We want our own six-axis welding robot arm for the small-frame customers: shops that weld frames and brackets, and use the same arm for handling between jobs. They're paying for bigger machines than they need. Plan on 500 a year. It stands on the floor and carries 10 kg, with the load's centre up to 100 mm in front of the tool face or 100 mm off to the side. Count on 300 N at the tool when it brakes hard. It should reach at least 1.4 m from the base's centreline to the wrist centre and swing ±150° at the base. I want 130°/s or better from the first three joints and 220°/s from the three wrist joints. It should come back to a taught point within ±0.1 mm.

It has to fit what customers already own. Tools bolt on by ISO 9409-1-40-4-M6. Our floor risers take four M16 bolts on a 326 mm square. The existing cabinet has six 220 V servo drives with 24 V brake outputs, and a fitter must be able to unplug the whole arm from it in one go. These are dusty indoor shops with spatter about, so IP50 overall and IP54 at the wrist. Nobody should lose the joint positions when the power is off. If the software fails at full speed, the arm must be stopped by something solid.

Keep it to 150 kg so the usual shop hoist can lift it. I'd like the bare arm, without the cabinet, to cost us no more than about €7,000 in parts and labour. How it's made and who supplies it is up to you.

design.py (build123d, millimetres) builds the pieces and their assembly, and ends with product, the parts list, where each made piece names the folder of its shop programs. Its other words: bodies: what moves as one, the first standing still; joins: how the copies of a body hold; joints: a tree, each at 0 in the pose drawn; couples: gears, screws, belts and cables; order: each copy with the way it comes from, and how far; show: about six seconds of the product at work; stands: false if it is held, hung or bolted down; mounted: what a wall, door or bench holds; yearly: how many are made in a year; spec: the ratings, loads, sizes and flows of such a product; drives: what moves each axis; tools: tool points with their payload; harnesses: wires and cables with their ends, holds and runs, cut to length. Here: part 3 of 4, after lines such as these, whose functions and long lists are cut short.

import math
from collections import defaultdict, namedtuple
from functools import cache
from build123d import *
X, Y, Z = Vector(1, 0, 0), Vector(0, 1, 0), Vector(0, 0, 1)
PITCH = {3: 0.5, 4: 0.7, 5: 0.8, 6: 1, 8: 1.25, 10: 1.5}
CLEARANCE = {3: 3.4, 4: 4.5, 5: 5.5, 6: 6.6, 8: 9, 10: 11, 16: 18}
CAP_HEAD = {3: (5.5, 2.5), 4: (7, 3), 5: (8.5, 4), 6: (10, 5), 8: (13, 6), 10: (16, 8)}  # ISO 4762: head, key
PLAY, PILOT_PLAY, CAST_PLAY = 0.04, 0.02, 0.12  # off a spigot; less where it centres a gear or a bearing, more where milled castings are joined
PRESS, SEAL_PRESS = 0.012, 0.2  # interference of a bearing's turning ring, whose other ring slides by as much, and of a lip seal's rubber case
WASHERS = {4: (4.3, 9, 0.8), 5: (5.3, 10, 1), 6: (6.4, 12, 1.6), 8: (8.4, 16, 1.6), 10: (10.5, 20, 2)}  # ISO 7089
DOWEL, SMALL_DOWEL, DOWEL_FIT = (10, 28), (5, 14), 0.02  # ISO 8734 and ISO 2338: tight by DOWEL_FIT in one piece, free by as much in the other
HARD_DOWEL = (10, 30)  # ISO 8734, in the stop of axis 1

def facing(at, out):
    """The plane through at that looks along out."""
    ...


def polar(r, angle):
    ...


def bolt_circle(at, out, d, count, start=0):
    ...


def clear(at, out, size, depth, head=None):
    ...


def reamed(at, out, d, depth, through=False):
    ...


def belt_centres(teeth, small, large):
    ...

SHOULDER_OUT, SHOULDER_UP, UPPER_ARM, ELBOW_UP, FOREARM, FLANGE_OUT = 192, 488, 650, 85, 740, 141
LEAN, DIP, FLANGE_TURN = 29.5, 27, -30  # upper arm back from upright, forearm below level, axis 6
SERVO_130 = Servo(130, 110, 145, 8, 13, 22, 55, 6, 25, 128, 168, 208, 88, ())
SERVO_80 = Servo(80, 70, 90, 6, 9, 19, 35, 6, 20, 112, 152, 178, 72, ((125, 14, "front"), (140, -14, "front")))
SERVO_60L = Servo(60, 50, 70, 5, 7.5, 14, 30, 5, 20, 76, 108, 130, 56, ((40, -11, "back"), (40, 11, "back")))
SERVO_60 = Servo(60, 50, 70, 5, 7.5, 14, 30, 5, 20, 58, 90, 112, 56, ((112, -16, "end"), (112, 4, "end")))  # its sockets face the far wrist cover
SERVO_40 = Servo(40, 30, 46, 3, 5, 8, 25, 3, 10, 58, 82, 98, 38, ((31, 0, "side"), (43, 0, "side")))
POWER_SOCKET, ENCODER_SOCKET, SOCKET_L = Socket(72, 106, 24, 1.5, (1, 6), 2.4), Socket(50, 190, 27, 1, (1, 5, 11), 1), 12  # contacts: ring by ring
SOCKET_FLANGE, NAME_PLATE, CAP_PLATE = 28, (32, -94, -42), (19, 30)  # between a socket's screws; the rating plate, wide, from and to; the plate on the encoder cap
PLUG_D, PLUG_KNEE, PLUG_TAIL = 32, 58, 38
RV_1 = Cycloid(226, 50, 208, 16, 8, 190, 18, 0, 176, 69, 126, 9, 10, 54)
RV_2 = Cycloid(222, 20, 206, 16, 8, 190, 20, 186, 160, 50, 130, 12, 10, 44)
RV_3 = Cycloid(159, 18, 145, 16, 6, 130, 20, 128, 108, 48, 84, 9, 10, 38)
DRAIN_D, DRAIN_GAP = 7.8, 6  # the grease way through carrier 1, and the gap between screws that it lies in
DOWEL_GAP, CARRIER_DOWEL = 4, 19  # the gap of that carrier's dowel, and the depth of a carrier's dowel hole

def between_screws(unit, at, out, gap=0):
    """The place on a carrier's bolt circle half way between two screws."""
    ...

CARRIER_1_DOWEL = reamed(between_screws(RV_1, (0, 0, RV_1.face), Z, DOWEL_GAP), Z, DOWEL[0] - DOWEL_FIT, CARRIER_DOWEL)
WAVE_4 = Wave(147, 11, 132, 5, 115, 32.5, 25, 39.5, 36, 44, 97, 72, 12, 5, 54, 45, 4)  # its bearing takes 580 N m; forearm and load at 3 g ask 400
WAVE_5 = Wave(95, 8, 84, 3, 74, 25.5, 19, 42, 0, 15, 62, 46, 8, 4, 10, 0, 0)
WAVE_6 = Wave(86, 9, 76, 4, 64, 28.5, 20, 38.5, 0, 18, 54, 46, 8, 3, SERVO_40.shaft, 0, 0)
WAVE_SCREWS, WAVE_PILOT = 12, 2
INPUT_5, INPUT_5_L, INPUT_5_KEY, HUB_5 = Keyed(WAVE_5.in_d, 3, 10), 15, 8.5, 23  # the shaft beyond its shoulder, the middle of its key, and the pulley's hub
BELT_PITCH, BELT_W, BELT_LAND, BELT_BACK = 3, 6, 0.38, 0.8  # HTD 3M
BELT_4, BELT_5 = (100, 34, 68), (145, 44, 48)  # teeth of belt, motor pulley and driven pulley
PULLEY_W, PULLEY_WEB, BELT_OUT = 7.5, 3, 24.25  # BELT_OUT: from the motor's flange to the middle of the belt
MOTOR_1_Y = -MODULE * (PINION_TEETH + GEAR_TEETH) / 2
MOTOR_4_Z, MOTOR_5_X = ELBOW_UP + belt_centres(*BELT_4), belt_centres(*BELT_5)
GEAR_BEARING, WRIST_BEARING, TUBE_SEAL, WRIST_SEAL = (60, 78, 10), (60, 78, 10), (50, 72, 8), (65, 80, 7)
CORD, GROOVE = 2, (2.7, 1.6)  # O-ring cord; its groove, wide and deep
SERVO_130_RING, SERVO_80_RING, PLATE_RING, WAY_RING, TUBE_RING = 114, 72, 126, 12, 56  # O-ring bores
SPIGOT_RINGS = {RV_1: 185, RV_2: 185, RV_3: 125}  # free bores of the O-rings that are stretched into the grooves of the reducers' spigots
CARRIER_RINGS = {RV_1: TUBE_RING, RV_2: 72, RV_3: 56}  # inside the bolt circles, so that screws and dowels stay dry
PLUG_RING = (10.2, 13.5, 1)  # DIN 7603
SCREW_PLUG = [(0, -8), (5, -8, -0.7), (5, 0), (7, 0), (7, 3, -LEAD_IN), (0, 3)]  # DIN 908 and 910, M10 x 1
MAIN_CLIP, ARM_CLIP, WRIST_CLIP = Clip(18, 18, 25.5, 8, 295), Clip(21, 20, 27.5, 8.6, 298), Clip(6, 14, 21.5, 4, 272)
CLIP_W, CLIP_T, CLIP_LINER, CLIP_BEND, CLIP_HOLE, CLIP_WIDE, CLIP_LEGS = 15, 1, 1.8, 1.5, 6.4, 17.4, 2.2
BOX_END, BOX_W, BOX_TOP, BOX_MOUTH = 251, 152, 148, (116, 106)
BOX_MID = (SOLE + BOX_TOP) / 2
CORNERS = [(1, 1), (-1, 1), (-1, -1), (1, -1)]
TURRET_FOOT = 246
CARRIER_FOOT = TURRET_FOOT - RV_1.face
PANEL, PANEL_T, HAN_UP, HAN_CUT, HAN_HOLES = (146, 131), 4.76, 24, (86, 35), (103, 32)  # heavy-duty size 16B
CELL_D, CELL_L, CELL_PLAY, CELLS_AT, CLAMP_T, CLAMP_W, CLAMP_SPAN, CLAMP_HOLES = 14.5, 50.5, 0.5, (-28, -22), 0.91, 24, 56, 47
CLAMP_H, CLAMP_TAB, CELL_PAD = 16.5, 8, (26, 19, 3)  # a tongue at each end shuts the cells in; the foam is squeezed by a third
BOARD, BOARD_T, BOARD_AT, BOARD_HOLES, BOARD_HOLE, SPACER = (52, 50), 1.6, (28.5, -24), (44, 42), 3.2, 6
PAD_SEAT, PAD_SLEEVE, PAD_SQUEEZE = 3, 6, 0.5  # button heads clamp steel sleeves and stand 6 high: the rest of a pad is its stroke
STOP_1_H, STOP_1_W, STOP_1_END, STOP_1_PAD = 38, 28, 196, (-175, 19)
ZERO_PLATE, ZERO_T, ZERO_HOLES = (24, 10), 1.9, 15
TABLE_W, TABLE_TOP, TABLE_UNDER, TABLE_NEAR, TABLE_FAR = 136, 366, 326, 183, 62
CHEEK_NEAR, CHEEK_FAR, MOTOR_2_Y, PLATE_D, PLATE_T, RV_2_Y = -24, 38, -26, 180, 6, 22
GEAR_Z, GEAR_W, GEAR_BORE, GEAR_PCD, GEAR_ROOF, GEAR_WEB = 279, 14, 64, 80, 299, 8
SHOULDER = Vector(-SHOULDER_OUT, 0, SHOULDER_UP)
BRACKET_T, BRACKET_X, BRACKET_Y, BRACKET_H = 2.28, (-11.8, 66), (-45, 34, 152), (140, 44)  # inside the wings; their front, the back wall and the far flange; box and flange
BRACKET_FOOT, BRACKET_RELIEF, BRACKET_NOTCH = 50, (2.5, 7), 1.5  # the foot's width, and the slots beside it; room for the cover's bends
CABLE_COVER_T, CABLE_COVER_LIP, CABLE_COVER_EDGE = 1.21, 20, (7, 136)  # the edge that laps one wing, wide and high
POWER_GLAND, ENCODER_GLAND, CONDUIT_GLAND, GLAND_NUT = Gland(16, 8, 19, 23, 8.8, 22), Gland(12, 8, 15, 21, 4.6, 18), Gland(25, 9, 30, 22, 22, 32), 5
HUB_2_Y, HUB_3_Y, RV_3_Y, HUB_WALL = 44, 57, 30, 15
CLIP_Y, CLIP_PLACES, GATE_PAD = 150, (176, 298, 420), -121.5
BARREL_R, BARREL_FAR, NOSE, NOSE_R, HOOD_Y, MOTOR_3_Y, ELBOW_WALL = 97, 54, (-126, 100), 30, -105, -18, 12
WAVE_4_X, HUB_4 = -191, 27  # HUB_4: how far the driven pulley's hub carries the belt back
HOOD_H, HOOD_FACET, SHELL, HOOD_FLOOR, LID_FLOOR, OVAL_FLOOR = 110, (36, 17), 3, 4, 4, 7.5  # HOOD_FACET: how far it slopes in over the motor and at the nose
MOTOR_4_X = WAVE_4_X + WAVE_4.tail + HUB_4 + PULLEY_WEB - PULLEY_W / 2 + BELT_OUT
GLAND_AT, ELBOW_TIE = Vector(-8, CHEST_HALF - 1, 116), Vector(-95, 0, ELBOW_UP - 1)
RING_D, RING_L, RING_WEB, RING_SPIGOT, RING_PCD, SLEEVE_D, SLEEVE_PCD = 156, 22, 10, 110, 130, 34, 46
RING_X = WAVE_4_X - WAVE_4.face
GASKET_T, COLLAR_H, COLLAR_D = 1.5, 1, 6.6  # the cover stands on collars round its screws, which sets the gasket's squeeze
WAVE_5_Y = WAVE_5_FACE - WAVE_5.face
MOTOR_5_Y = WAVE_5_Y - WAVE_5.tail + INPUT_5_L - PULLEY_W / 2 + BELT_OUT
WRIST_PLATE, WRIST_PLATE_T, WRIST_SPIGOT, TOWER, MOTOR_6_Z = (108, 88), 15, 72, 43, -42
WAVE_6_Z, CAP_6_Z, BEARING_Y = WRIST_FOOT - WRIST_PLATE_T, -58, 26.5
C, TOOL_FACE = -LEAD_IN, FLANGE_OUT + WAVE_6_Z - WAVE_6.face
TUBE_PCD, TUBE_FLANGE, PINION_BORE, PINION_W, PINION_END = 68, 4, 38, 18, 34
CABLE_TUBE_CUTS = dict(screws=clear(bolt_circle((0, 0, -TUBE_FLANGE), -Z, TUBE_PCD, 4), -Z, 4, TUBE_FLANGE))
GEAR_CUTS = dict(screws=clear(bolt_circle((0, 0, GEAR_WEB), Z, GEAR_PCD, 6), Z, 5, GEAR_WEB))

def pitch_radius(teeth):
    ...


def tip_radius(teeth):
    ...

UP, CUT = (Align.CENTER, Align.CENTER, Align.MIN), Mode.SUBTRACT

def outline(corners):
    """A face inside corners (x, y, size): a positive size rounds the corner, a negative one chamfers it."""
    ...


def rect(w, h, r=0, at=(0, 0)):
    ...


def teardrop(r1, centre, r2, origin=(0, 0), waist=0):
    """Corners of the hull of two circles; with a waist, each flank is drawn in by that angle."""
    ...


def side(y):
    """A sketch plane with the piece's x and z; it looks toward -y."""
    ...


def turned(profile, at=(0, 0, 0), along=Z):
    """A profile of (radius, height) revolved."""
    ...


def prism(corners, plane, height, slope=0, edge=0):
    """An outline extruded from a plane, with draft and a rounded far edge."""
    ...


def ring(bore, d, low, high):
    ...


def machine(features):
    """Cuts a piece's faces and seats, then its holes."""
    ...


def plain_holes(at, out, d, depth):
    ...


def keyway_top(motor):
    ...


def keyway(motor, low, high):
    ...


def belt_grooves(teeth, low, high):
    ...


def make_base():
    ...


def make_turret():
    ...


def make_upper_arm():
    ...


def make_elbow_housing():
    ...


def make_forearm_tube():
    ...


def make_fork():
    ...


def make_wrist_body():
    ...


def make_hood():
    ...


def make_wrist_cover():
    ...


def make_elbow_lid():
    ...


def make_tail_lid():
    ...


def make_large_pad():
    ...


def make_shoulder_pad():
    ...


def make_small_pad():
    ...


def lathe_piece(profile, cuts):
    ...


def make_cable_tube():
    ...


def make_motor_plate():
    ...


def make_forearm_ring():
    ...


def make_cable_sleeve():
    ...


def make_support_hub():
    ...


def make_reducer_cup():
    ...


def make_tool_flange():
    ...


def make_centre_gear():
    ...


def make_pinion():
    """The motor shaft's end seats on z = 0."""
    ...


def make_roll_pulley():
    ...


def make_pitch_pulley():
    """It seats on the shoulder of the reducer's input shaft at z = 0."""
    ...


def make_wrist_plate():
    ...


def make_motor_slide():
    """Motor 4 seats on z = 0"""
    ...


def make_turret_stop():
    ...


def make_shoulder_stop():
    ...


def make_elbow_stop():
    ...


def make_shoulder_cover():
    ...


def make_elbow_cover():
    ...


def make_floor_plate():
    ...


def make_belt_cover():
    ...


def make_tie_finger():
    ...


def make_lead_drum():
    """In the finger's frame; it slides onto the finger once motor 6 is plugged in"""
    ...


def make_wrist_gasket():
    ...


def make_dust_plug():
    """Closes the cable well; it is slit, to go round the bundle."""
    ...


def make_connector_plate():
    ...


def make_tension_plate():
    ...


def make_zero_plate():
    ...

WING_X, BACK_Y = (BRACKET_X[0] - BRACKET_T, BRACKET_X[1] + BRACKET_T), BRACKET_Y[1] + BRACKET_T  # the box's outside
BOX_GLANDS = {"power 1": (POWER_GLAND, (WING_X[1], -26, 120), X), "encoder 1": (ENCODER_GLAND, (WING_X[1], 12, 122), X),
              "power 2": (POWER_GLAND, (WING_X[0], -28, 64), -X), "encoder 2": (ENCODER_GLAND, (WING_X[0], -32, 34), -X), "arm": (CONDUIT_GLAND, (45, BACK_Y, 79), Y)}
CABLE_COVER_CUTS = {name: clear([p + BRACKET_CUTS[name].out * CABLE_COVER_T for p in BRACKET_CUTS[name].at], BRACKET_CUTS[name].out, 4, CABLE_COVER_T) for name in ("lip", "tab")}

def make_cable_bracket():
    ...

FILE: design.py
@cache
def make_cable_cover():
    """Front and roof of the cable box, with a lip over its back wall and an edge with a tab round one wing"""
    front, tall, t, lip, right = BRACKET_Y[0], BRACKET_H[0], CABLE_COVER_T, CABLE_COVER_LIP, WING_X[1]
    section = [(front, 0), (front, tall, t), (BACK_Y, tall, t), (BACK_Y, tall - lip), (BACK_Y + t, tall - lip), (BACK_Y + t, tall + t, 2 * t), (front - t, tall + t, 2 * t), (front - t, 0)]
    tab = [(right - lip, front), (right, front, t), (right, front + lip), (right + t, front + lip), (right + t, front - t, 2 * t), (right - lip, front - t)]
    wide, high = CABLE_COVER_EDGE
    with BuildPart() as cover:
        add(prism(section, Plane.YZ.offset(WING_X[0]), right - WING_X[0]))
        add(prism(rect(4 * t, 4 * t, at=(right, front)), Plane.XY, high + BRACKET_NOTCH), mode=CUT)  # the edge's relief
        extrude(outline(tab), high, Z)
        add(prism(rect(2 * t, lip, at=(right + t, front + wide + lip / 2)), Plane.XY.offset(lip), high - lip), mode=CUT)
        machine(CABLE_COVER_CUTS)
    return cover.part


@cache
def make_cell_clamp():
    t, inside, end, high = CLAMP_T, CELL_D + CELL_PLAY, CELL_L / 2 + CELL_PLAY, CLAMP_H
    tongue = [(end, high, t), (end, CELL_D / 3), (end + t, CELL_D / 3), (end + t, high + t, 2 * t)]
    half = [(inside, high, t), (inside, 0, 2 * t), (CLAMP_SPAN / 2, 0), (CLAMP_SPAN / 2, t), (inside + t, t, t), (inside + t, high + t, 2 * t)]
    with BuildPart() as clamp:
        add(prism(half + [(-c[0], *c[1:]) for c in half[::-1]], side(CLAMP_W / 2), CLAMP_W))
        add(prism(tongue + [(-c[0], *c[1:]) for c in tongue[::-1]], Plane.YZ.offset(-CLAMP_TAB / 2), CLAMP_TAB))
        with GridLocations(CLAMP_HOLES, 0, 2, 1):
            Hole(CLEARANCE[3] / 2)
    return clamp.part


@cache
def make_encoder_board():
    with BuildPart() as board:
        Box(*BOARD, BOARD_T, align=UP)
        with GridLocations(*BOARD_HOLES, 2, 2):
            Hole(BOARD_HOLE / 2)
    return board.part


# ================================================================ bought units
INPUT_BACK = 48  # from a cycloidal reducer's seat back to its motor's flange
SOCKET_BLOCK = (3, 14)  # how far a small motor's socket stands out: facing sideways, facing along it


def face_groove(bore, z):
    add(turned(ring(bore + CORD - GROOVE[0], bore + CORD + GROOVE[0], z - GROOVE[1], z)), mode=CUT)


def key_middle(motor):
    return motor.shaft_l - motor.key_l / 2 - (7 if motor is SERVO_130 else 3)


def socket_mouth(motor, k):
    """Place and way out of a small motor's power (0) or encoder (1) socket."""
    down, across, way = motor.sockets[k]
    if way == "end":
        return Vector(0, across, -down - SOCKET_BLOCK[0]), -Z
    if way == "side":
        return Vector(motor.frame / 2 + SOCKET_BLOCK[0], across, -down), X
    out = Z if way == "front" else -Z
    return Vector(motor.frame / 2 + SOCKET_BLOCK[1] / 2 + 0.5, across, -down) + out * 5, out


def servo_case(motor):
    half, big, tie_screw = motor.frame / 2, motor is SERVO_130, cap_screw(5, 3)
    with BuildPart() as case:
        with BuildSketch():
            RectangleRounded(motor.frame, motor.frame, motor.frame / 10)
        extrude(amount=-motor.flange)
        add(turned([(0, 0), ((motor.pilot - PILOT_PLAY) / 2, 0), ((motor.pilot - PILOT_PLAY) / 2, 5 if big else 2.5, C), (0, 5 if big else 2.5)]))
        with BuildSketch(Plane.XY.offset(-motor.flange)):  # stator housing, fluted for the screws
            if big:
                Circle(half - 5)
                with GridLocations(0, 70, 1, 2):
                    RectangleRounded(motor.frame - 5, 11, 2)
                with GridLocations(70, 0, 2, 1):
                    RectangleRounded(11, motor.frame - 5, 2)
            else:
                Rectangle(motor.frame, motor.frame)
                with GridLocations(motor.frame, motor.frame, 2, 2):
                    flute = motor.frame - motor.pcd / math.sqrt(2) + CAP_HEAD[motor.screw][0] + 1
                    RectangleRounded(flute, flute, CAP_HEAD[motor.screw][0] / 2, mode=CUT)
        extrude(amount=motor.flange - (motor.stator if big else motor.brake))
        add(turned([(0, -motor.brake), (motor.cap / 2 - 5 * big, -motor.brake), (motor.cap / 2 - 10 * big, -motor.length, 2), (0, -motor.length)]))
        if big:
            add(turned([(0, -motor.stator), (half - 3, -motor.stator), (half - 3, -motor.brake, 3), (0, -motor.brake)]))
            plain_holes(bolt_circle((0, 0, -motor.brake), -Z, motor.frame - 10, 4, 45), -Z, 11, 28)
            add([tie_screw.moved(facing(p, -Z).location) for p in bolt_circle((0, 0, 28 - motor.brake), -Z, motor.frame - 14, 4, 45)])  # tie screws of the brake housing
            add(turned(ring(0, motor.frame - 8, *NAME_PLATE[1:])) & prism(rect(NAME_PLATE[0], half, at=(0, half)), Plane.XY, -motor.stator))
            fin = prism([(28, -motor.brake), (motor.cap / 2 + 1, -motor.brake), (motor.cap / 2 - 1, 1 - motor.length, 4), (28, 1 - motor.length)], side(1.5), 3)
            add([fin.rotate(Axis.Z, 15 * k) for k in range(3, 22)])
            add(prism(rect(*CAP_PLATE, 1), Plane.XY.offset(-motor.length), -0.6))
            for out, down, d, _, contacts, contact_d in (POWER_SOCKET, ENCODER_SOCKET):
                add(prism(rect(38, 35, 3), facing((25, 0, -down), X), out - 29))
                flange = facing((out - 4, 0, -down), X)
                add(prism(rect(SOCKET_FLANGE + 6, SOCKET_FLANGE + 6, 3), flange, 1.5))
                add([turned([(0, 0), (2.7, 0), (2.7, 3.5, 1), (0, 3.5)], flange.from_local_coords((i * SOCKET_FLANGE / 2, j * SOCKET_FLANGE / 2)), X) for i, j in CORNERS])
                add(turned(ring(0, d, out - 4, out + SOCKET_L), (0, 0, -down), X))
                plain_holes([p for k, count in enumerate(contacts) for p in bolt_circle((out + SOCKET_L, 0, -down), X, k * d / len(contacts), count)], X, contact_d, 6)
        for down, across, way in motor.sockets:
            if way == "end":
                add(prism(rect(10, 16, 1, (0, across)), Plane.XY.offset(-down), -SOCKET_BLOCK[0]))
            else:
                add(prism(rect(12 if way == "side" else 20, 10, 1), facing((half - 3, across, -down), X), 3 + SOCKET_BLOCK[way != "side"]))
        add(turned([(0, 6), (motor.shaft / 2 + 0.05, 6), (motor.shaft / 2 + 0.05, -motor.flange), (0.3 * motor.frame, -motor.flange), (0.3 * motor.frame, 2 - motor.brake),
                    (0.3 * motor.cap, 2 - motor.brake), (0.3 * motor.cap, 3 - motor.length), (0, 3 - motor.length)]), mode=CUT)
        plain_holes(bolt_circle((0, 0, 0), Z, motor.pcd, 4, 45), Z, CLEARANCE[motor.screw], motor.flange)
        if motor.frame >= 80:
            face_groove(SERVO_130_RING if big else SERVO_80_RING, 0)
    return case.part


def servo_rotor(motor):
    r, drum = motor.shaft / 2, 0.3 * motor.frame - 0.6
    with BuildPart() as rotor:
        add(turned([(0, motor.shaft_l), (r - 0.01, motor.shaft_l, C), (r - 0.01, -motor.flange - 0.1), (drum, -motor.flange - 0.1), (drum, 0.1 - motor.stator),
                    (r / 2, 0.1 - motor.stator), (r / 2, 5 - motor.length), (0, 5 - motor.length)]))
        with BuildSketch(Plane.YZ.offset(r - 0.6 * motor.key)):
            with Locations((0, key_middle(motor))):
                SlotOverall(motor.key_l, motor.key, rotation=90)
        extrude(amount=motor.key, mode=CUT)
        if motor.frame >= 80:
            plain_holes([(0, 0, motor.shaft_l)], Z, 6, 16)
    return rotor.part


def servo_brake(motor):
    return lathe_piece(ring(motor.shaft / 2 + 0.1, 0.6 * motor.frame, 2 - motor.brake, -motor.stator), None)


def servo_encoder(motor):
    return lathe_piece(ring(motor.shaft / 2 + 0.1, 0.6 * motor.cap, 3 - motor.length, -motor.brake), None)


def parallel_key(motor):
    with BuildPart() as key:
        with BuildSketch():
            SlotOverall(motor.key_l, motor.key)
        extrude(amount=motor.key)
        chamfer(key.faces().sort_by(Axis.Z)[0].edges() + key.faces().sort_by(Axis.Z)[-1].edges(), 0.3 if motor.key > 3 else 0.2)
    return key.part


def angled_plug(socket):
    """The coupling nut's face is z = 0; the cable leaves along +x."""
    r = PLUG_D / 2
    with BuildPart() as plug:
        add(turned([(socket.d / 2, 0), (r + 1, 0, -1), (r + 1, 18, -1), (r - 2, 18), (r - 2, 23), (r, 23, -1), (r, 33, -1), (r - 2, 33), (r - 2, PLUG_KNEE), (0, PLUG_KNEE), (0, SOCKET_L), (socket.d / 2, SOCKET_L)]))
        plain_holes(bolt_circle((0, 0, 16), Z, PLUG_D + 3, 18, 10), Z, 2.4, 14)  # the nut's flutes
        with Locations((0, 0, PLUG_KNEE)):
            Sphere(r - 0.5)
        add(turned([(0, 0), (r - 3, 0), (r - 3, 18), (r, 18, -1), (r, 28, -1), (r - 5, 28), (r - 5, PLUG_TAIL, -1), (0, PLUG_TAIL)], (0, 0, PLUG_KNEE), X))
        add([turned([(0, r - 2), (2.7, r - 2), (2.7, r + 1, 1), (0, r + 1)], (0, 0, PLUG_KNEE), Y * s) for s in (-1, 1)])  # the screws of the split elbow
    return plug.part


def spigot_ring(unit):
    return round(unit.spigot - 2 * GROOVE[1], 1)


def cycloid_case(unit):
    bore, top, spigot = min(unit.carrier, 160) / 2 + 0.1, unit.face - 6 if unit.body else unit.flange, (unit.spigot - PILOT_PLAY) / 2
    body = [(unit.body / 2, unit.flange), (unit.body / 2, top, -1)] if unit.body else []
    with BuildPart() as case:
        add(turned([(bore, -unit.depth), (spigot, -unit.depth, -1), (spigot, 0), (unit.od / 2, 0, C), (unit.od / 2, unit.flange, -1), *body, (bore, top),
                    (bore, 20), (bore - 6, 20), (bore - 6, 0), (bore, 0)]))  # the inner rib is the pin ring
        add(turned(ring(spigot_ring(unit), unit.od, -6 - GROOVE[0] / 2, -6 + GROOVE[0] / 2)), mode=CUT)
        plain_holes(bolt_circle((0, 0, unit.flange), Z, unit.pcd, unit.count), Z, CLEARANCE[unit.screw], unit.flange)
    return case.part


def cycloid_carrier(unit):
    r, face = min(unit.carrier, 160) / 2, (unit.carrier - PLAY) / 2
    top = unit.face - 5 if unit.body else unit.flange + 1
    with BuildPart() as carrier:
        add(turned([(unit.bore / 2, 2 - unit.depth), (r - PLAY, 2 - unit.depth), (r - PLAY, -0.1), (r - 6, -0.1), (r - 6, 20.1), (min(r, face), 20.1),
                    *([(r, top), (face, top)] if face > r else []), (face, unit.face, C), (unit.bore / 2, unit.face)]))
        plain_holes(bolt_circle((0, 0, unit.face), Z, unit.out_pcd, unit.out_count), Z, unit.out_screw, 20)
        dowel = CARRIER_1_DOWEL if unit is RV_1 else reamed(between_screws(unit, (0, 0, unit.face), Z), Z, DOWEL[0] + DOWEL_FIT, CARRIER_DOWEL)
        plain_holes(dowel.at, Z, dowel.d, dowel.depth)
        if unit is RV_1:
            plain_holes(between_screws(unit, (0, 0, unit.face), Z, DRAIN_GAP), Z, DRAIN_D, unit.face + unit.depth)
            add(turned([(0, -unit.depth), ((GEAR_BEARING[1] + PRESS) / 2, -unit.depth), ((GEAR_BEARING[1] + PRESS) / 2, -4), (35, -4), (35, -3), (0, -3)]), mode=CUT)
            plain_holes(bolt_circle((0, 0, unit.face), Z, TUBE_PCD, 4), Z, 4, 8)
        face_groove(CARRIER_RINGS[unit], unit.face)
    return carrier.part


def centre_shaft():
    """The input of reducer 1; z = 0 is the centre gear's seat."""
    low, r = TURRET_FOOT + 4 - GEAR_Z, (GEAR_BEARING[0] + PRESS) / 2
    seat, roof = (GEAR_BORE - PILOT_PLAY) / 2, GEAR_ROOF - GEAR_Z
    with BuildPart() as shaft:
        add(turned([(26.5, low), (r, low, C), (r, low + 10), (seat, low + 10), (seat, -10), (46, -10), (46, 0), (seat, 0), (seat, roof, C), (r, roof), (r, roof + 10, C), (26.5, roof + 10)]))
        plain_holes(bolt_circle((0, 0, 0), Z, GEAR_PCD, 6), Z, 5, 10)
    return shaft.part


def input_gear(unit, motor):
    """Sold with its reducer; the motor shaft's end seats on z = 0."""
    mouth, end, hub = key_middle(motor) - motor.key_l / 2 - 4 - motor.shaft_l, unit.face - 6 + INPUT_BACK - motor.shaft_l, unit.bore / 2 - 1
    with BuildPart() as gear:
        add(turned([(motor.shaft / 2, mouth, C), (hub, mouth, -1), (hub, end - 16, -1), (10, end - 16), (10, end, -1), (5.5, end), (5.5, 18), (3.3, 18), (3.3, 0), (motor.shaft / 2, 0)]))
        keyway(motor, mouth, -1)
    return gear.part


def wave_housing(unit):
    body, top = (unit.body - PLAY) / 2, unit.face - WAVE_PILOT - 1
    with BuildPart() as case:
        add(turned([(unit.shaft / 2 + 0.1, -unit.depth), (body, -unit.depth, -0.8), (body, 0), (unit.od / 2, 0), (unit.od / 2, unit.flange), (body, unit.flange), (body, top, -0.8),
                    (unit.out_d / 2 + 0.1, top), (unit.out_d / 2 + 0.1, 2), (unit.shaft / 2 + 2.1, 2), (unit.shaft / 2 + 2.1, -0.1), (unit.shaft / 2 + 0.1, -0.1)]))
        plain_holes(bolt_circle((0, 0, unit.flange), Z, unit.pcd, WAVE_SCREWS), Z, CLEARANCE[unit.screw], unit.flange)
    return case.part


def wave_output(unit):
    hole = unit.shaft / 2 + 0.45 if unit.bore else 0
    with BuildPart() as disc:
        add(turned([(hole, 2.1), ((unit.out_d - PLAY) / 2, 2.1), ((unit.out_d - PLAY) / 2, unit.face, C), (hole, unit.face)]))
        plain_holes(bolt_circle((0, 0, unit.face), Z, unit.out_pcd, unit.out_count, 180 / unit.out_count), Z, unit.out_screw, 10)
    return disc.part


def hollow_input(unit):
    with BuildPart() as shaft:
        add(turned([(unit.bore / 2, -unit.tail), ((unit.in_d - PLAY) / 2, -unit.tail, C), ((unit.in_d - PLAY) / 2, -unit.depth - 0.1), (unit.shaft / 2, -unit.depth - 0.1),
                    (unit.shaft / 2, unit.face + 1, C), (unit.bore / 2, unit.face + 1)]))
        plain_holes(bolt_circle((0, 0, -unit.tail), -Z, unit.in_pcd, 6, 30), -Z, unit.in_screw, 5.6)
    return shaft.part


def journal(unit):
    """The part of a solid input that runs in the case, between two collars."""
    r = unit.shaft / 2
    return [(r + 2, -unit.depth - 0.1), (r, -unit.depth - 0.1), (r, 0), (r + 2, 0), (r + 2, 2), (0, 2)]


def shaft_input(unit):
    r, shoulder = unit.in_d / 2 - 0.01, INPUT_5_L - unit.tail
    with BuildPart() as shaft:
        add(turned([(0, -unit.tail), (r, -unit.tail, C), (r, shoulder), (unit.shaft / 2 + 2, shoulder), *journal(unit)]))
        with BuildSketch(Plane.YZ.offset(unit.in_d / 2 - 0.6 * INPUT_5.key)):
            with Locations((0, shoulder - INPUT_5_KEY)):
                SlotOverall(INPUT_5.key_l, INPUT_5.key, rotation=90)
        extrude(amount=INPUT_5.key, mode=CUT)
    return shaft.part


def hub_input(unit):
    floor = 17 - unit.tail
    with BuildPart() as hub:
        add(turned([(0, floor), (unit.in_d / 2, floor), (unit.in_d / 2, -unit.tail, C), (unit.shaft / 2 + 2, -unit.tail, C), *journal(unit)]))
        keyway(SERVO_40, -unit.tail, floor)
    return hub.part


PULLEY_HUB, SET_SCREW_Z, SET_SCREW_L = 28, 15, 5


def motor_pulley(teeth):
    """Placed from the motor's flange face."""
    tip, low, high = tip_radius(teeth), BELT_OUT - PULLEY_W / 2, BELT_OUT + PULLEY_W / 2
    with BuildPart() as pulley:
        add(turned([(SERVO_60.shaft / 2, SET_SCREW_Z - 4, C), (PULLEY_HUB / 2, SET_SCREW_Z - 4), (PULLEY_HUB / 2, low - 1), (tip + 2, low - 1), (tip + 2, low), (tip, low),
                    (tip, high), (tip + 2, high), (tip + 2, high + 1), (SERVO_60.shaft / 2, high + 1)]))
        add(belt_grooves(teeth, low, high), mode=CUT)
        keyway(SERVO_60, 0, SERVO_60.shaft_l)
        plain_holes([(PULLEY_HUB / 2, 0, SET_SCREW_Z)], X, 4, 8)
    return pulley.part


def belt_lie(belt):
    """Pitch radii, centre distance, slant and length of a straight run; the motor pulley is at the origin."""
    r1, r2, centres = pitch_radius(belt[1]), pitch_radius(belt[2]), belt_centres(*belt)
    slant = math.asin((r1 - r2) / centres)
    return r1, r2, centres, slant, centres * math.cos(slant)


def belt_phases(belt):
    """The angles at which a groove of each pulley takes a tooth."""
    r1, r2, _, slant, run = belt_lie(belt)
    return 90 + math.degrees(BELT_PITCH / 2 / r1 - slant), 90 - math.degrees(slant + (BELT_PITCH / 2 - run) % BELT_PITCH / r2)


def timing_belt(belt):
    r1, r2, centres, slant, run = belt_lie(belt)
    wrap = r2 * (math.pi - 2 * slant)

    def point(s, h):
        if s < run + wrap:
            centre, r, turn, on = (0, r1, math.pi / 2 - slant, s) if s < run else (centres, r2, math.pi / 2 - slant - (s - run) / r2, 0)
        else:
            s -= run + wrap
            centre, r, turn, on = (centres, r2, slant - math.pi / 2, s) if s < run else (0, r1, slant - math.pi / 2 - (s - run) / r1, 0)
        return centre + (r + h) * math.cos(turn) + on * math.sin(turn), (r + h) * math.sin(turn) - on * math.cos(turn)

    tooth = [(-0.9, 0), (-0.45, 1.1), (0.45, 1.1), (0.9, 0)]
    with BuildPart() as loop:
        add(prism(teardrop(r1 + BELT_BACK, (centres, 0), r2 + BELT_BACK), Plane.XY.offset(-BELT_W / 2), BELT_W))
        add(prism([point((k + 0.5) * BELT_PITCH + u, -BELT_LAND - deep) for k in range(belt[0]) for u, deep in tooth], Plane.XY.offset(-BELT_W), 2 * BELT_W), mode=CUT)
    return loop.part


def bearing_ring(size, outer):
    bore, d, wide = size
    race = (bore + d) / 4
    if outer:
        return lathe_piece([(d / 2, 0, -0.3), (d / 2, wide, -0.3), (race + 1, wide), (race + 1, 0.7 * wide), (race - 1.95, 0.7 * wide), (race - 1.95, 0.3 * wide), (race + 1, 0.3 * wide), (race + 1, 0)], None)
    low, high = 0.3 * wide - 0.05, 0.7 * wide + 0.05
    return lathe_piece([(bore / 2, 0, -0.5), (race - 1, 0), (race - 1, low), (race - 2, low), (race - 2, high), (race - 1, high), (race - 1, wide), (bore / 2, wide, -0.5)], None)


def lip_seal(size):
    """The open side with the lip looks toward -z."""
    r, big, wide = size[0] / 2, (size[1] + SEAL_PRESS) / 2, size[2]
    return lathe_piece([(big, 0, C), (big, wide, C), (r + 1.5, wide), (r, 2), (r + 1.5, 0.5), (r + 2.7, 0.5), (r + 2.7, wide - 2), (big - 2, wide - 2), (big - 2, 0)], None)


def o_ring(bore):
    with BuildPart() as seal:
        Torus((bore + CORD) / 2, CORD / 2)
    return seal.part


def socket_head(profile, key, top, deep):
    with BuildPart() as screw:
        revolve(Plane.XZ * outline(profile), Axis.Z)
        with BuildSketch(Plane.XY.offset(top)):
            RegularPolygon(key / 2, 6, major_radius=False)
        extrude(amount=-deep, mode=CUT)
    return screw.part


def cap_screw(size, length):
    head, key = CAP_HEAD[size]
    return socket_head([(0, -length), (size / 2, -length, -0.1 * size), (size / 2, 0), (head / 2, 0), (head / 2, size, -0.1 * size), (0, size)], key, size, 0.55 * size)


def hex_plug():
    with BuildPart() as plug:
        revolve(Plane.XZ * outline(SCREW_PLUG), Axis.Z)
        with BuildSketch(Plane.XY.offset(3)):
            RegularPolygon(5, 6, major_radius=False)
            RegularPolygon(2.5, 6, major_radius=False, mode=CUT)
        extrude(amount=6)
    return plug.part


def washer(size):
    return lathe_piece(ring(*WASHERS[size][:2], 0, WASHERS[size][2]), None)


def dowel_pin(d, length):
    return lathe_piece([(0, 0), (d / 2, 0, -d / 10), (d / 2, length, -d / 10), (0, length)], None)


def lock_nut():
    with BuildPart() as nut:
        with BuildSketch():
            RegularPolygon(5, 6, major_radius=False)
        extrude(amount=5.2)
        add(turned([(0, 5.2), (4.7, 5.2), (4.7, 7, -0.7), (0, 7)]))
        Hole(3)
    return nut.part


def gland_body(gland):
    """It seats on z = 0, thread down."""
    r, inside = gland.flats / 2, max(gland.bore, gland.d - 5) / 2
    with BuildPart() as body:
        with BuildSketch():
            RegularPolygon(r, 6, major_radius=False)
        extrude(amount=GLAND_NUT)
        add(turned([(0, -gland.thread_l), (gland.d / 2, -gland.thread_l, C), (gland.d / 2, 0), (r - 0.5, 0), (r - 0.5, gland.high, 3), (0, gland.high)]))
        add(turned([(0, -gland.thread_l), (inside, -gland.thread_l), (inside, 0), (gland.bore / 2, 2), (gland.bore / 2, gland.high), (0, gland.high)]), mode=CUT)
    return body.part


def gland_nut(gland):
    with BuildPart() as nut:
        with BuildSketch():
            RegularPolygon(gland.nut / 2, 6, major_radius=False)
            Circle(gland.d / 2, mode=CUT)
        extrude(amount=GLAND_NUT)
    return nut.part


def clip_band(size):
    """The bundle runs along y; the screw is at +x."""
    r, b = size.d / 2 + CLIP_LINER + CLIP_T / 2, CLIP_BEND + CLIP_T / 2
    centre, upper = r + CLIP_T / 2, CLIP_LEGS - CLIP_T / 2
    fall = math.degrees(math.asin((centre - upper - b) / (r + b)))
    knee = polar(r + b, fall)[0]
    with BuildPart() as band:
        with BuildLine(Plane.XZ) as path:
            Line((size.end, CLIP_T / 2), (0, CLIP_T / 2))
            CenterArc((0, centre), r, -90, -270 - fall)
            CenterArc((knee, upper + b), b, 180 - fall, 90 + fall)
            Line((knee, upper), (size.end, upper))
        with BuildSketch(Plane((size.end, 0, CLIP_T / 2), Y, -X)):
            Rectangle(CLIP_W, CLIP_T)
        sweep(path=path.line)
        with Locations((size.screw, 0)):
            Cylinder(CLIP_HOLE / 2, 10, mode=CUT)
        fillet(band.edges().filter_by(Axis.Z).group_by(Axis.X)[-1], 0.4 * CLIP_W)
    return band.part


def clip_liner(size):
    with BuildPart() as liner:
        with BuildSketch(Plane.YZ) as channel:
            with Locations((0, (CLIP_T + CLIP_LINER - 0.8) / 2)):
                Rectangle(CLIP_WIDE, CLIP_T + CLIP_LINER + 0.8)
            with Locations((0, CLIP_T / 2)):
                Rectangle(CLIP_W + 0.1, CLIP_T + 0.1, mode=CUT)
            with Locations((0, -0.5)):
                Rectangle(CLIP_W - 4, 1.2, mode=CUT)
        extrude(amount=size.run)
        revolve(channel.sketch, Axis((0, 0, size.d / 2 + CLIP_LINER + CLIP_T), Y), size.arc)
        split(bisect_by=Plane.XY)
    return liner.part


HAN_DEEP = 16
HAN_MODULES = [(1, 4, 7.5, 4), (1, 4, 7.5, 4), (4, 5, 4.6, 2.5), (4, 9, 3.2, 1.2)]  # columns, rows, pitch and size of their contacts


def heavy_duty_socket():
    with BuildPart() as socket:
        add(prism(rect(113, 43, 4), Plane.XY, 4))
        add(prism(rect(93, 43, 5), Plane.XY.offset(4), 25))
        add([turned(ring(0, 6, -26, 26), (x, 0, 13), Y) for x in (-32, 32)])  # pegs for the levers of the cable's hood
        add(prism(rect(84, 34, 2), Plane.XY, -HAN_DEEP))
        add(prism(rect(84, 34, 2), Plane.XY.offset(17), 12), mode=CUT)
        for k, (columns, rows, pitch, d) in enumerate(HAN_MODULES):
            plain_holes([(20 * (k - 1.5) + pitch * (i - (columns - 1) / 2), pitch * (j - (rows - 1) / 2), 17) for i in range(columns) for j in range(rows)], Z, d, 6)
        plain_holes([(i * HAN_HOLES[0] / 2, j * HAN_HOLES[1] / 2, 4) for i, j in CORNERS], Z, CLEARANCE[4], 4)
    return socket.part


# ================================================================ the list of pieces
RED, BLACK, STEEL = "#d81f2e paint", "#232428 paint", "bright steel"
CAST, BAR, SHEET = "aluminium A356", "aluminium 6061-T6", "steel DC01"  # the foundry brings the links to T6 (yield 165 MPa or more) before they are machined
PIECES, MAKERS = {}, {}


def made(name, maker, material, finish):
    MAKERS[name] = maker
    PIECES[name] = {"folder": maker.__name__[5:], "material": material, "finish": finish}


def bought(name, maker, what, material=None, finish=None, grams=None, **more):
    MAKERS[name] = cache(maker)
    PIECES[name] = {key: value for key, value in dict(bought=what, material=material, finish=finish, grams=grams, **more).items() if value}


def threads(points, out, size, depth, male=False, pitch=None):
    return [{"male": male, "d": size, "pitch": pitch or PITCH[size], "from": list(Vector(p)), "to": list(Vector(p) - out * depth)} for p in points]


made("Base", make_base, "ductile iron", BLACK)  # EN-GJS-500-7: its post bends at 140 kN, and an overrun at full speed strikes it with 45 to 95
made("Turret", make_turret, CAST, RED)
made("Upper arm", make_upper_arm, CAST, RED)
made("Elbow housing", make_elbow_housing, CAST, RED)
made("Forearm tube", make_forearm_tube, CAST, RED)
made("Fork", make_fork, CAST, RED)
made("Wrist body", make_wrist_body, CAST, RED)
made("Hood", make_hood, "ABS", "#101114 plastic")
made("Wrist cover", make_wrist_cover, "ABS", "#26272b plastic")
made("Elbow lid", make_elbow_lid, "ABS", "#26272b plastic")
made("Tail lid", make_tail_lid, "ABS", "#26272b plastic")
made("Large pad", make_large_pad, "rubber NBR", "#9a5f22 plastic")
made("Shoulder pad", make_shoulder_pad, "rubber NBR", "#9a5f22 plastic")
made("Small pad", make_small_pad, "rubber NBR", "#9a5f22 plastic")
made("Cable tube", make_cable_tube, "steel C45", "blackened steel")
made("Motor plate", make_motor_plate, "steel C45", "#54443a paint")
made("Centre gear", make_centre_gear, "alloy steel 42CrMo4", STEEL)  # a gear shop hones the hardened flanks from the ground bore, to ISO 1328 grade 6
made("Pinion", make_pinion, "alloy steel 42CrMo4", STEEL)  # honed like the centre gear
made("Forearm ring", make_forearm_ring, BAR, "black anodised")
made("Cable sleeve", make_cable_sleeve, BAR, "aluminium")
made("Roll pulley", make_roll_pulley, BAR, "aluminium")
made("Pitch pulley", make_pitch_pulley, BAR, "aluminium")
made("Support hub", make_support_hub, "steel C45", "blackened steel")
made("Reducer cup", make_reducer_cup, "steel C45", "blackened steel")
made("Wrist plate", make_wrist_plate, BAR, "black anodised")
made("Motor slide", make_motor_slide, BAR, "aluminium")
made("Tool flange", make_tool_flange, "steel C45", "blackened steel")
made("Turret stop", make_turret_stop, "steel C45", "blackened steel")
made("Shoulder stop", make_shoulder_stop, "steel C45", "blackened steel")
made("Elbow stop", make_elbow_stop, "steel C45", "blackened steel")
made("Shoulder cover", make_shoulder_cover, SHEET, RED)
made("Elbow cover", make_elbow_cover, SHEET, RED)
made("Belt cover", make_belt_cover, SHEET, RED)
made("Tie finger", make_tie_finger, "stainless steel 304", "stainless steel")
made("Lead drum", make_lead_drum, "PA12", "white plastic")
made("Floor plate", make_floor_plate, SHEET, BLACK)
made("Wrist gasket", make_wrist_gasket, "foam", "black rubber")
made("Dust plug", make_dust_plug, "foam", "black rubber")
made("Connector plate", make_connector_plate, "mild steel S235", BLACK)
made("Tension plate", make_tension_plate, "mild steel S235", "zinc steel")
made("Zero plate", make_zero_plate, "stainless steel 304", "stainless steel")
made("Cable bracket", make_cable_bracket, SHEET, BLACK)

made("Cable cover", make_cable_cover, SHEET, BLACK)
made("Cell clamp", make_cell_clamp, SHEET, BLACK)
made("Encoder board", make_encoder_board, "FR4", "green plastic")

SERVOS = {"Main motor": (SERVO_130, "1.5 kW, 7.2 N m, 7.5 A, to 3000 rpm", 9400), "Elbow motor": (SERVO_80, "1 kW, 3.2 N m, 4.5 A, to 4500 rpm", 3900),
          "Roll motor": (SERVO_60L, "400 W, 1.27 N m, 2.5 A, to 4500 rpm", 1700),
          "Pitch motor": (SERVO_60, "200 W, 0.64 N m, 1.5 A, to 4500 rpm", 1300), "Flange motor": (SERVO_40, "100 W, 0.32 N m, 1 A, to 4500 rpm", 650)}
for title, (motor, rating, grams) in SERVOS.items():
    unit = f"AC servo motor, frame {motor.frame}, 220 V, {rating}, with 24 V brake and multi-turn absolute encoder"
    if motor in (SERVO_130, SERVO_80):  # their shafts stand in the grease of reducers 1 to 3
        unit += ", oil-sealed shaft"
    sockets = [t for s in (POWER_SOCKET, ENCODER_SOCKET) for t in threads([(s.out + SOCKET_L, 0, -s.down)], X, s.d, SOCKET_L, True, s.pitch)]
    bought(f"{title} stator", lambda m=motor: servo_case(m), unit, "aluminium", "#1d1e22 paint", round(0.6 * grams), threads=sockets if motor is SERVO_130 else None)
    bought(f"{title} rotor", lambda m=motor: servo_rotor(m), unit, "steel", STEEL, round(0.25 * grams), threads=threads([(0, 0, motor.shaft_l)], Z, 6, 16) if motor.frame >= 80 else None)
    bought(f"{title} brake", lambda m=motor: servo_brake(m), unit, "steel", "zinc steel", round(0.13 * grams))
    bought(f"{title} encoder", lambda m=motor: servo_encoder(m), unit, "PBT-GF30", "green plastic", round(0.02 * grams))
    bought(f"Key {motor.key}x{motor.key_l}", lambda m=motor: parallel_key(m), f"parallel key DIN6885 A {motor.key} x {motor.key} x {motor.key_l}, steel C45", "steel C45", STEEL)

CYCLOIDS = {1: (RV_1, "hollow, size 50C, 32.54 to 1, 490 N m", 14600), 2: (RV_2, "size 80E, 121 to 1, 784 N m", 13100), 3: (RV_3, "size 42N, 105 to 1, 412 N m", 6300)}
for axis, (unit, rating, grams) in CYCLOIDS.items():
    what = f"RV cycloidal reducer with main bearings, {rating}"
    taps = threads(bolt_circle((0, 0, unit.face), Z, unit.out_pcd, unit.out_count), Z, unit.out_screw, 20) + threads(bolt_circle((0, 0, unit.face), Z, TUBE_PCD, 4), Z, 4, 8) * (axis == 1)
    bought(f"Reducer {axis} case", lambda u=unit: cycloid_case(u), what, "alloy steel", "brass" if axis == 1 else "blackened steel", round(0.42 * grams))  # case 1 is yellow-plated steel
    bought(f"Reducer {axis} carrier", lambda u=unit: cycloid_carrier(u), what, "alloy steel", "blackened steel", round(0.54 * grams), threads=taps)
    if axis == 1:
        bought("Reducer 1 input", centre_shaft, what, "alloy steel", STEEL, round(0.04 * grams), threads=threads(bolt_circle((0, 0, 0), Z, GEAR_PCD, 6), Z, 5, 10))
    else:
        bought(f"Reducer {axis} input", lambda u=unit, m=(SERVO_130, SERVO_80)[axis - 2]: input_gear(u, m), what, "alloy steel", STEEL, round(0.04 * grams))

WAVES = {4: (WAVE_4, "sealed hollow unit 32, 50 to 1, 76 N m, bore 36", hollow_input, (3060, 900, 400)),
         5: (WAVE_5, "high-torque unit 20 with solid keyed input shaft 10, 80 to 1, 44 N m, at peak 96", shaft_input, (998, 276, 60)),
         6: (WAVE_6, "closed unit 17 for a keyed motor shaft 8, input on shielded bearings, 80 to 1, 22 N m", hub_input, (720, 200, 80))}
for axis, (unit, rating, input_part, grams) in WAVES.items():
    what = f"strain wave reducer with crossed roller bearing, {rating}"
    bought(f"Reducer {axis} case", lambda u=unit: wave_housing(u), what, "alloy steel", STEEL, grams[0])
    bought(f"Reducer {axis} output", lambda u=unit: wave_output(u), what, "bearing steel", STEEL, grams[1],
           threads=threads(bolt_circle((0, 0, unit.face), Z, unit.out_pcd, unit.out_count, 180 / unit.out_count), Z, unit.out_screw, 10))
    bought(f"Reducer {axis} input", lambda u=unit, part=input_part: part(u), what, "alloy steel", STEEL, grams[2],
           threads=unit.bore and threads(bolt_circle((0, 0, -unit.tail), -Z, unit.in_pcd, 6, 30), -Z, unit.in_screw, 5.6))

for title, belt in (("Roll", BELT_4), ("Pitch", BELT_5)):
    bought(f"{title} belt", lambda b=belt: timing_belt(b), f"timing belt round-tooth 3 mm, {BELT_W} wide, endless, {belt[0] * BELT_PITCH} long, {belt[0]} teeth", "rubber", "black rubber", 5, flexible=True)
    bought(f"{title} drive pulley", lambda b=belt: motor_pulley(b[1]), f"timing pulley HTD 3M, {belt[1]} teeth, 6 mm belt, bore 14, keyway", "aluminium 6061", "aluminium", 32,
           threads=threads([(PULLEY_HUB / 2, 0, SET_SCREW_Z)], X, 4, PULLEY_HUB / 2 - keyway_top(SERVO_60)))
for title, size, kind, grams in (("Gear bearing", GEAR_BEARING, "radial", 52), ("Wrist bearing", WRIST_BEARING, "radial, sealed 2RS, greased for life", 26)):
    for outer in (True, False):
        bought(f"{title} {'outer' if outer else 'inner'} ring", lambda s=size, o=outer: bearing_ring(s, o), "thin section bearing {} x {} x {}, {}".format(*size, kind), "bearing steel", "ground steel", grams)
for title, size in (("Tube seal", TUBE_SEAL), ("Wrist seal", WRIST_SEAL)):
    bought(title, lambda s=size: lip_seal(s), "rotary shaft seal {} x {} x {}, type A, nbr".format(*size), "rubber", "black rubber", 25)
for size in (MAIN_CLIP, ARM_CLIP, WRIST_CLIP):
    what = f"P-clip with long legs, {size.d} mm, band {CLIP_W} wide, rubber-lined steel, for an M6 cap screw"
    bought(f"Clip band {size.d}", lambda s=size: clip_band(s), what, "zinc steel", "zinc steel", 5 + size.d / 2)
    bought(f"Clip liner {size.d}", lambda s=size: clip_liner(s), what, "rubber", "black rubber", round(size.d / 6, 1), flexible=True)
for title, socket, rating in (("Motor plug", POWER_SOCKET, "500 V, 23 A, cable 7 to 12"), ("Encoder plug", ENCODER_SOCKET, "60 V, 5 A, cable 4 to 7")):
    bought(title, lambda s=socket: angled_plug(s), f"circular cable plug, angled, keyed, {sum(socket.contacts)} pins, {rating}, screw coupling M{socket.d} x {socket.pitch}", "aluminium", "#454a2b paint", 95,
           threads=threads([(0, 0, SOCKET_L)], Z, socket.d, SOCKET_L, pitch=socket.pitch))
GLANDS = {POWER_GLAND: ("Motor cable gland", "domed cable gland M16 x 1.5 with strain relief, clamps 5 to 10, polyamide, IP68", 6),
          ENCODER_GLAND: ("Encoder cable gland", "domed cable gland M12 x 1.5 with strain relief, clamps 3 to 6.5, polyamide, IP68", 4),
          CONDUIT_GLAND: ("Conduit gland", "conduit gland M25 x 1.5 for corrugated conduit 21, nylon, with seal and locking claws", 16)}
for gland, (title, what, grams) in GLANDS.items():
    bought(title, lambda g=gland: gland_body(g), what, "PA6", "black plastic", grams, threads=threads([(0, 0, 0)], Z, gland.d, gland.thread_l, True, 1.5))
    bought(f"{title} nut", lambda g=gland: gland_nut(g), f"gland locknut M{gland.d} x 1.5, nylon", "PA6", "black plastic", grams / 4, threads=threads([(0, 0, GLAND_NUT)], Z, gland.d, GLAND_NUT, pitch=1.5))
bought("Grease plug", lambda: socket_head(SCREW_PLUG, 5, 3, 5), "screw plug DIN908 M10x1, steel, hexagon socket 5", "mild steel S235", "zinc steel", 7, threads=threads([(0, 0, 0)], Z, 10, 8, True, 1))
bought("Hex plug", hex_plug, "collared screw plug M10x1, steel, hexagon head 10 with hexagon socket 5", "mild steel S235", "zinc steel", 12, threads=threads([(0, 0, 0)], Z, 10, 8, True, 1))
bought("Sealing ring", lambda: lathe_piece(ring(*PLUG_RING[:2], 0, PLUG_RING[2]), None), "flat sealing ring DIN 7603 10 x 13.5 x 1, copper, for M10", "copper", "copper", 0.5)
bought("Base socket", heavy_duty_socket, "heavy-duty bulkhead socket 16B, modular, crimp contacts: 8 of 40 A (1.5 to 6 mm2) and 20 of 16 A (0.14 to 4 mm2) at 500 V, 36 of 4 A (0.1 to 0.5 mm2) at 32 V, and earth", "aluminium", "grey paint", 260)
bought("Cell", lambda: lathe_piece([(0, 0), (CELL_D / 2, 0, C), (CELL_D / 2, CELL_L, C), (0, CELL_L)], None), "lithium cell ER14505, 3.6 V, primary, sleeved, with leads", "steel", "#6a4fa3 plastic", 19)
bought("Cell pad", lambda: prism(rect(*CELL_PAD[:2]), Plane.XY, CELL_PAD[2]), "self-adhesive foam tape 19 x 3, 26 long", "foam", "black rubber", 0.2)
bought("Spacer", lambda: lathe_piece(ring(3.2, 6, 0, SPACER), None), "spacer sleeve 3.2 x 6 x 6, nylon", "PA6", "white plastic", 0.2)
bought("Pad sleeve", lambda: lathe_piece(ring(4.3, PAD_SLEEVE, 0, PAD_SEAT), None), "spacer sleeve 4.3 x 6 x 3, steel", "steel", "zinc steel", 0.3)
bought("Washer", lambda: washer(4), "ISO7089 M4")
bought("Pad screw", lambda: socket_head([(0, -10), (2, -10, -0.4), (2, 0), (3.8, 0), (3.8, 0.4), (2.9, 1.6, 4), (1.6, 2.2), (0, 2.2)], 2.5, 2.2, 1.4), "ISO7380 M4x10", finish="zinc steel")
bought("Screw M5x6", lambda: cap_screw(5, 6), "ISO4762 M5x6 10.9", finish="blackened steel")
bought("Set screw", lambda: socket_head([(0, -SET_SCREW_L), (2, -SET_SCREW_L, C), (2, 0), (0, 0)], 2, 0, 2), "ISO4026 M4x5")
bought("Lock nut", lock_nut, "ISO7040 M6", finish="zinc steel")
bought("Dowel 10x28", lambda: dowel_pin(*DOWEL), "hardened dowel pin 10 m6 x 28, steel, ISO 8734", "hardened steel, 60 HRC", "ground steel", 17)
bought("Dowel 10x30", lambda: dowel_pin(*HARD_DOWEL), "hardened dowel pin 10 m6 x 30, steel, ISO 8734", "hardened steel, 60 HRC", "ground steel", 18.5)

# ================================================================ places, bodies and the order of assembly
WORLD = Location()
ON_ARM = Pos(SHOULDER) * Rot(0, LEAN, 0)
ON_ELBOW = ON_ARM * Pos(0, 0, UPPER_ARM) * Rot(0, -LEAN - DIP, 0)
ON_RING = ON_ELBOW * facing((RING_X, 0, ELBOW_UP), -X).location
ON_TUBE = ON_RING * Pos(0, 0, RING_L)
ON_FORK = ON_ELBOW * Pos(-FOREARM, 0, ELBOW_UP)
ON_WRIST = ON_FORK * Rot(0, DIP, 0)
ON_PANEL = facing((BOX_END, 0, BOX_MID), X).location
FLIP = Rot(180, 0, 0)
REDUCER = {1: Pos(0, 0, TURRET_FOOT) * FLIP, 2: facing(SHOULDER + Y * RV_2_Y, Y).location, 3: ON_ELBOW * facing((0, RV_3_Y, 0), Y).location,
           4: ON_ELBOW * facing((WAVE_4_X, 0, ELBOW_UP), -X).location, 5: ON_FORK * facing((0, WAVE_5_Y, 0), Y).location, 6: ON_WRIST * Pos(0, 0, WAVE_6_Z) * FLIP}
MOTOR = {1: Pos(0, MOTOR_1_Y, TABLE_TOP) * FLIP, 2: Plane(SHOULDER + Y * MOTOR_2_Y, -Z, Y).location, 3: ON_ELBOW * Plane((0, MOTOR_3_Y, 0), Vector(*NOSE[:1], 0, 0).normalized(), Y).location,
         4: ON_ELBOW * Plane((MOTOR_4_X, 0, MOTOR_4_Z), -Z, -X).location, 5: ON_FORK * Plane((MOTOR_5_X, MOTOR_5_Y, 0), X, -Y).location,
         6: ON_WRIST * Plane((0, 0, MOTOR_6_Z), Y, -Z).location}
ON_FLANGE = REDUCER[6] * Pos(0, 0, WAVE_6.face) * Rot(0, 0, -FLANGE_TURN)
ROUND_PLUGS, PLUG_TURNS = ("Motor plug", "Encoder plug"), {1: (100, 118), 2: (180, 180)}
PLUGS = {axis: [MOTOR[axis] * facing((s.out, 0, -s.down), X).location * Rot(0, 0, turn) for s, turn in zip((POWER_SOCKET, ENCODER_SOCKET), turns)] for axis, turns in PLUG_TURNS.items()}
ON_TABLE = Pos(0, 0, TABLE_TOP)
ARM_CLIPS = [ON_ARM * facing((0, CLIP_Y, z), Y).location for z in CLIP_PLACES]
ON_GLAND = ON_ELBOW * facing(GLAND_AT, Y).location
ON_BOX = {name: ON_TABLE * facing(at, out).location for name, (_, at, out) in BOX_GLANDS.items()}
CELLS = [ON_PANEL * Pos(CELLS_AT[0] + i * CELL_D / 2, CELLS_AT[1] - CELL_L / 2, -CELL_D / 2) * Rot(-90, 0, 0) for i in (-1, 1)]
PLACES, BODIES, DOWELLED = defaultdict(list), defaultdict(list, base=[]), []


def way(place, local=Z):
    return [round(v, 9) for v in (place * Pos(local)).position - place.position]


def spot(place, *local):
    return [round(v, 4) for v in (place * Pos(*local)).position]


def copy(piece, body, place):
    PLACES[piece].append(place)
    BODIES[body].append(f"{piece}-{len(PLACES[piece])}")
    return BODIES[body][-1]


def put(piece, body, place, comes=Z, travel=60):
    """One step: the piece comes in along one of its own axes."""
    return {"put": [copy(piece, body, place)], "from": way(place, comes), "travel": travel}


def put_unit(parts, comes, travel):
    return {"put": [copy(*part) for part in parts], "from": way(parts[0][2], comes), "travel": travel}


def aside(name, steps, comes, travel):
    return [{"group": name, "steps": steps}, {"put": [f"@{name}"], "from": comes, "travel": travel}]


def screws(size, length, body, place, points, out=Z, grip=0):
    """Cap screws whose heads lie grip above the points."""
    name = f"Screw M{size}x{length}"
    if name not in PIECES:
        bought(name, lambda: cap_screw(size, length), f"ISO4762 M{size}x{length} 10.9 with locking patch", finish="zinc steel")
    return put_unit([(name, body, place * facing(Vector(p) + out * grip, out).location) for p in points], Z, length + 5)


def screw(size, length, body, place, holes, grip=0):
    return screws(size, length, body, place, holes.at, holes.out, grip)


def washered(size, length, body, place, holes, grip=0):
    """Cap screws on hard washers, which spread their preload over soft metal and slots."""
    name = f"Washer M{size}"
    if name not in PIECES:
        bought(name, lambda: washer(size), f"ISO7089 M{size} 300 HV", finish="zinc steel")
    return [put_unit([(name, body, place * facing(p + holes.out * grip, holes.out).location) for p in holes.at], Z, 15), screw(size, length, body, place, holes, grip + WASHERS[size][2])]


def from_side(steps, place, holes, lift):
    """Washers and screws round a waist: each is brought over its hole from the side."""
    return [{"put": [name], "path": [way(place, holes.out * lift), way(place, (2 * p.X, 2 * p.Y, 0))]} for step in steps for name, p in zip(step["put"], holes.at)]


def dowels(size, body, host, place, holes):
    """Dowels pressed into a piece, to just short of the floor of their holes."""
    name = "Dowel {}x{}".format(*size)
    if name not in PIECES:
        bought(name, lambda: dowel_pin(*size), "ISO2338 {}x{}".format(*size))
    step = put_unit([(name, body, place * facing(p - holes.out * (holes.depth - 0.5), holes.out).location) for p in holes.at], Z, 20)
    DOWELLED.extend([pin, f"{host}-1", "press"] for pin in step["put"])
    return step


def seal(bore, body, place, comes=Z, free=None):
    """An O-ring at its fitted bore; one that is stretched on is bought at its free bore."""
    name = f"O-ring {bore:g}x{CORD}"
    if name not in PIECES:
        bought(name, lambda: o_ring(bore), f"ORING {free or bore:g}x{CORD}")
    return put(name, body, place, comes, 30)


def plugged(body, frame, holes, travel=20, plug="Hex plug"):
    seats = [frame * facing(p, holes.out).location for p in holes.at]
    return [put_unit([(piece, body, seat * Pos(0, 0, up)) for seat in seats], Z, travel) for piece, up in (("Sealing ring", 0), (plug, PLUG_RING[2]))]


def servo(axis, title, body, turn=0):
    """A motor with the key in its shaft."""
    motor, place, rotor = SERVOS[title][0], MOTOR[axis], f"rotor {axis}"
    spun = place * Rot(0, 0, turn)
    return [put_unit([(f"{title} {part}", body, place) for part in ("stator", "brake", "encoder")] + [(f"{title} rotor", rotor, spun)], -Z, 60),
            put(f"Key {motor.key}x{motor.key_l}", rotor, spun * Plane((motor.shaft / 2 - 0.6 * motor.key, 0, key_middle(motor)), Z, X).location, Z, 15)]


def motor_screws(axis, motor, body, length):
    holes = clear(bolt_circle((0, 0, -motor.flange), -Z, motor.pcd, 4, 45), -Z, motor.screw, motor.flange)
    return washered(motor.screw, length, body, MOTOR[axis], holes) if motor is SERVO_130 else [screw(motor.screw, length, body, MOTOR[axis], holes)]


def geared_motor(axis, title, body, gear, ring_bore, length, turn=0):
    motor, rotor = SERVOS[title][0], f"rotor {axis}"
    tip = MOTOR[axis] * Pos(0, 0, motor.shaft_l) * Rot(0, 0, turn)
    steps = [*servo(axis, title, body, turn), seal(ring_bore, body, MOTOR[axis] * Pos(0, 0, CORD / 2 - GROOVE[1])), put(gear, rotor, tip), screws(6, 30, rotor, tip, [(0, 0, 18)])]
    return [*aside(f"motor {axis}", steps, way(MOTOR[axis], -Z), 200), *motor_screws(axis, motor, body, length)]


def belted_motor(axis, title, body, belt, turn, mount, length):
    """A motor on its sliding mount, with its pulley; turn: where the driven pulley lies, seen from the motor."""
    phase, rotor = turn + belt_phases(belt)[0], f"rotor {axis}"
    spun = MOTOR[axis] * Rot(0, 0, phase)
    steps = [*servo(axis, f"{title} motor", body, phase), mount, *motor_screws(axis, SERVO_60, body, length),
             put(f"{title} drive pulley", rotor, spun, Z, 30), put("Set screw", rotor, spun * facing((PULLEY_HUB / 2, 0, SET_SCREW_Z), X).location, Z, 15)]
    return [*aside(f"motor {axis}", steps, way(MOTOR[axis], -Z if axis == 4 else Z), 180),
            {"put": [copy(f"{title} belt", body, MOTOR[axis] * Pos(0, 0, BELT_OUT) * Rot(0, 0, turn))], "in_place": "wound"}]  # the endless belt is slipped over both pulleys, then drawn tight in the slots


def wave(axis, case, output, rotor, out_turn, in_place):
    """A strain wave unit; in_place: the face of its input end, as it is turned."""
    unit = WAVES[axis][0]
    return put_unit([(f"Reducer {axis} case", case, REDUCER[axis]), (f"Reducer {axis} output", output, REDUCER[axis] * Rot(0, 0, out_turn)),
                     (f"Reducer {axis} input", rotor, in_place * FLIP * Pos(0, 0, unit.tail))], Z, 70)


def bearing(title, outer, inner, place, comes):
    return put_unit([(f"{title} outer ring", outer, place), (f"{title} inner ring", inner, place)], comes, 60)


def padded(piece, body, place, cuts, pad):
    """A stop block with a pad on each end."""
    def stacked(part, holes, up):
        return put_unit([(part, body, place * facing(p + holes.out * up, holes.out).location) for p in holes.at], Z, 30)

    steps = [put(piece, body, place)]
    for holes in (cuts["pads"], cuts["far_pads"]):
        steps += [put(pad, body, place * Plane((holes.at[0] + holes.at[1]) / 2, holes.at[1] - holes.at[0], holes.out).location, Z, 20),
                  stacked("Pad sleeve", holes, 0), stacked("Washer", holes, PAD_SEAT), stacked("Pad screw", holes, PAD_SEAT + WASHERS[4][2])]
    return steps


def clip(size, body, place, length):
    return [put_unit([(f"Clip {part} {size.d}", body, place) for part in ("band", "liner")], Z, 10), screws(6, length, body, place, [(size.screw, 0, CLIP_LEGS)])]


def bolted_clip(size, place):
    return [*clip(size, "turret", place, 14), put("Lock nut", "turret", place * Pos(size.screw, 0, -BRACKET_T) * FLIP, Z, 15)]


def box_gland(name):
    title = GLANDS[BOX_GLANDS[name][0]][0]
    return [put(title, "turret", ON_BOX[name], Z, 12), {"put": [copy(f"{title} nut", "turret", ON_BOX[name] * Pos(0, 0, -BRACKET_T) * FLIP)], "path": [way(ON_BOX[name], Z * -12), [0, -90, 0] if name != "arm" else [-10, 0, 100]]}]


def covered(piece, body, frame, place, holes, floor, length):
    return [put(piece, body, frame * place, Z, HOOD_H if piece == "Hood" else 25), screw(4, length, body, frame, holes, floor)]


def sealed_cover(place, holes):
    return [put("Wrist gasket", "forearm", ON_FORK * place, Z, 25), *covered("Wrist cover", "forearm", ON_FORK, place * Pos(0, 0, COLLAR_H), holes, OVAL_FLOOR + COLLAR_H, 16)]


def zero_mark(body, frame, holes):
    return [put("Zero plate", body, frame * Plane((holes.at[0] + holes.at[1]) / 2, holes.at[1] - holes.at[0], holes.out).location, Z, 15), screw(3, 6, body, frame, holes, ZERO_T)]


ON_GEAR = Pos(0, 0, GEAR_Z) * Rot(0, 0, -90)
ON_STOP_1 = Pos(0, 0, TURRET_FOOT - STOP_1_H)
PULLEY_4 = MOTOR[4] * Pos(MOTOR_4_Z - ELBOW_UP, 0, BELT_OUT + HUB_4 + PULLEY_WEB - PULLEY_W / 2) * Rot(0, 0, belt_phases(BELT_4)[1]) * FLIP
PULLEY_5 = MOTOR[5] * Rot(0, 0, 180) * Pos(MOTOR_5_X, 0, BELT_OUT - PULLEY_W / 2) * Rot(0, 0, belt_phases(BELT_5)[1])
INPUT_6 = MOTOR[6] * Pos(0, 0, MOTOR_6_Z - WAVE_6_Z - WAVE_6.tail) * FLIP
IN_GROOVE = CORD / 2 - GROOVE[1]

centre_gear = [  # both bearings are pressed on by their inner rings; the outer rings then slide into their seats
    put("Reducer 1 input", "centre gear", ON_GEAR), bearing("Gear bearing", "base", "centre gear", Pos(0, 0, TURRET_FOOT + 4), -Z),
    put("Centre gear", "centre gear", ON_GEAR), screw(5, 16, "centre gear", ON_GEAR, GEAR_CUTS["screws"]),
    bearing("Gear bearing", "turret", "centre gear", Pos(0, 0, GEAR_ROOF), Z)]
reducer_1 = [
    put_unit([("Reducer 1 case", "turret", REDUCER[1]), ("Reducer 1 carrier", "base", REDUCER[1])], Z, 60),
    dowels(DOWEL, "base", "Reducer 1 carrier", REDUCER[1], CARRIER_1_DOWEL),  # the anvil bears on the carrier's back
    seal(spigot_ring(RV_1), "turret", REDUCER[1] * Pos(0, 0, -6), -Z, SPIGOT_RINGS[RV_1]),
    *aside("centre shaft", centre_gear, [0, 0, 1], 40),
    seal(TUBE_RING, "base", REDUCER[1] * Pos(0, 0, RV_1.face + IN_GROOVE)),
    put("Cable tube", "base", Pos(0, 0, CARRIER_FOOT), -Z, 170), screw(4, 10, "base", Pos(0, 0, CARRIER_FOOT), CABLE_TUBE_CUTS["screws"])]
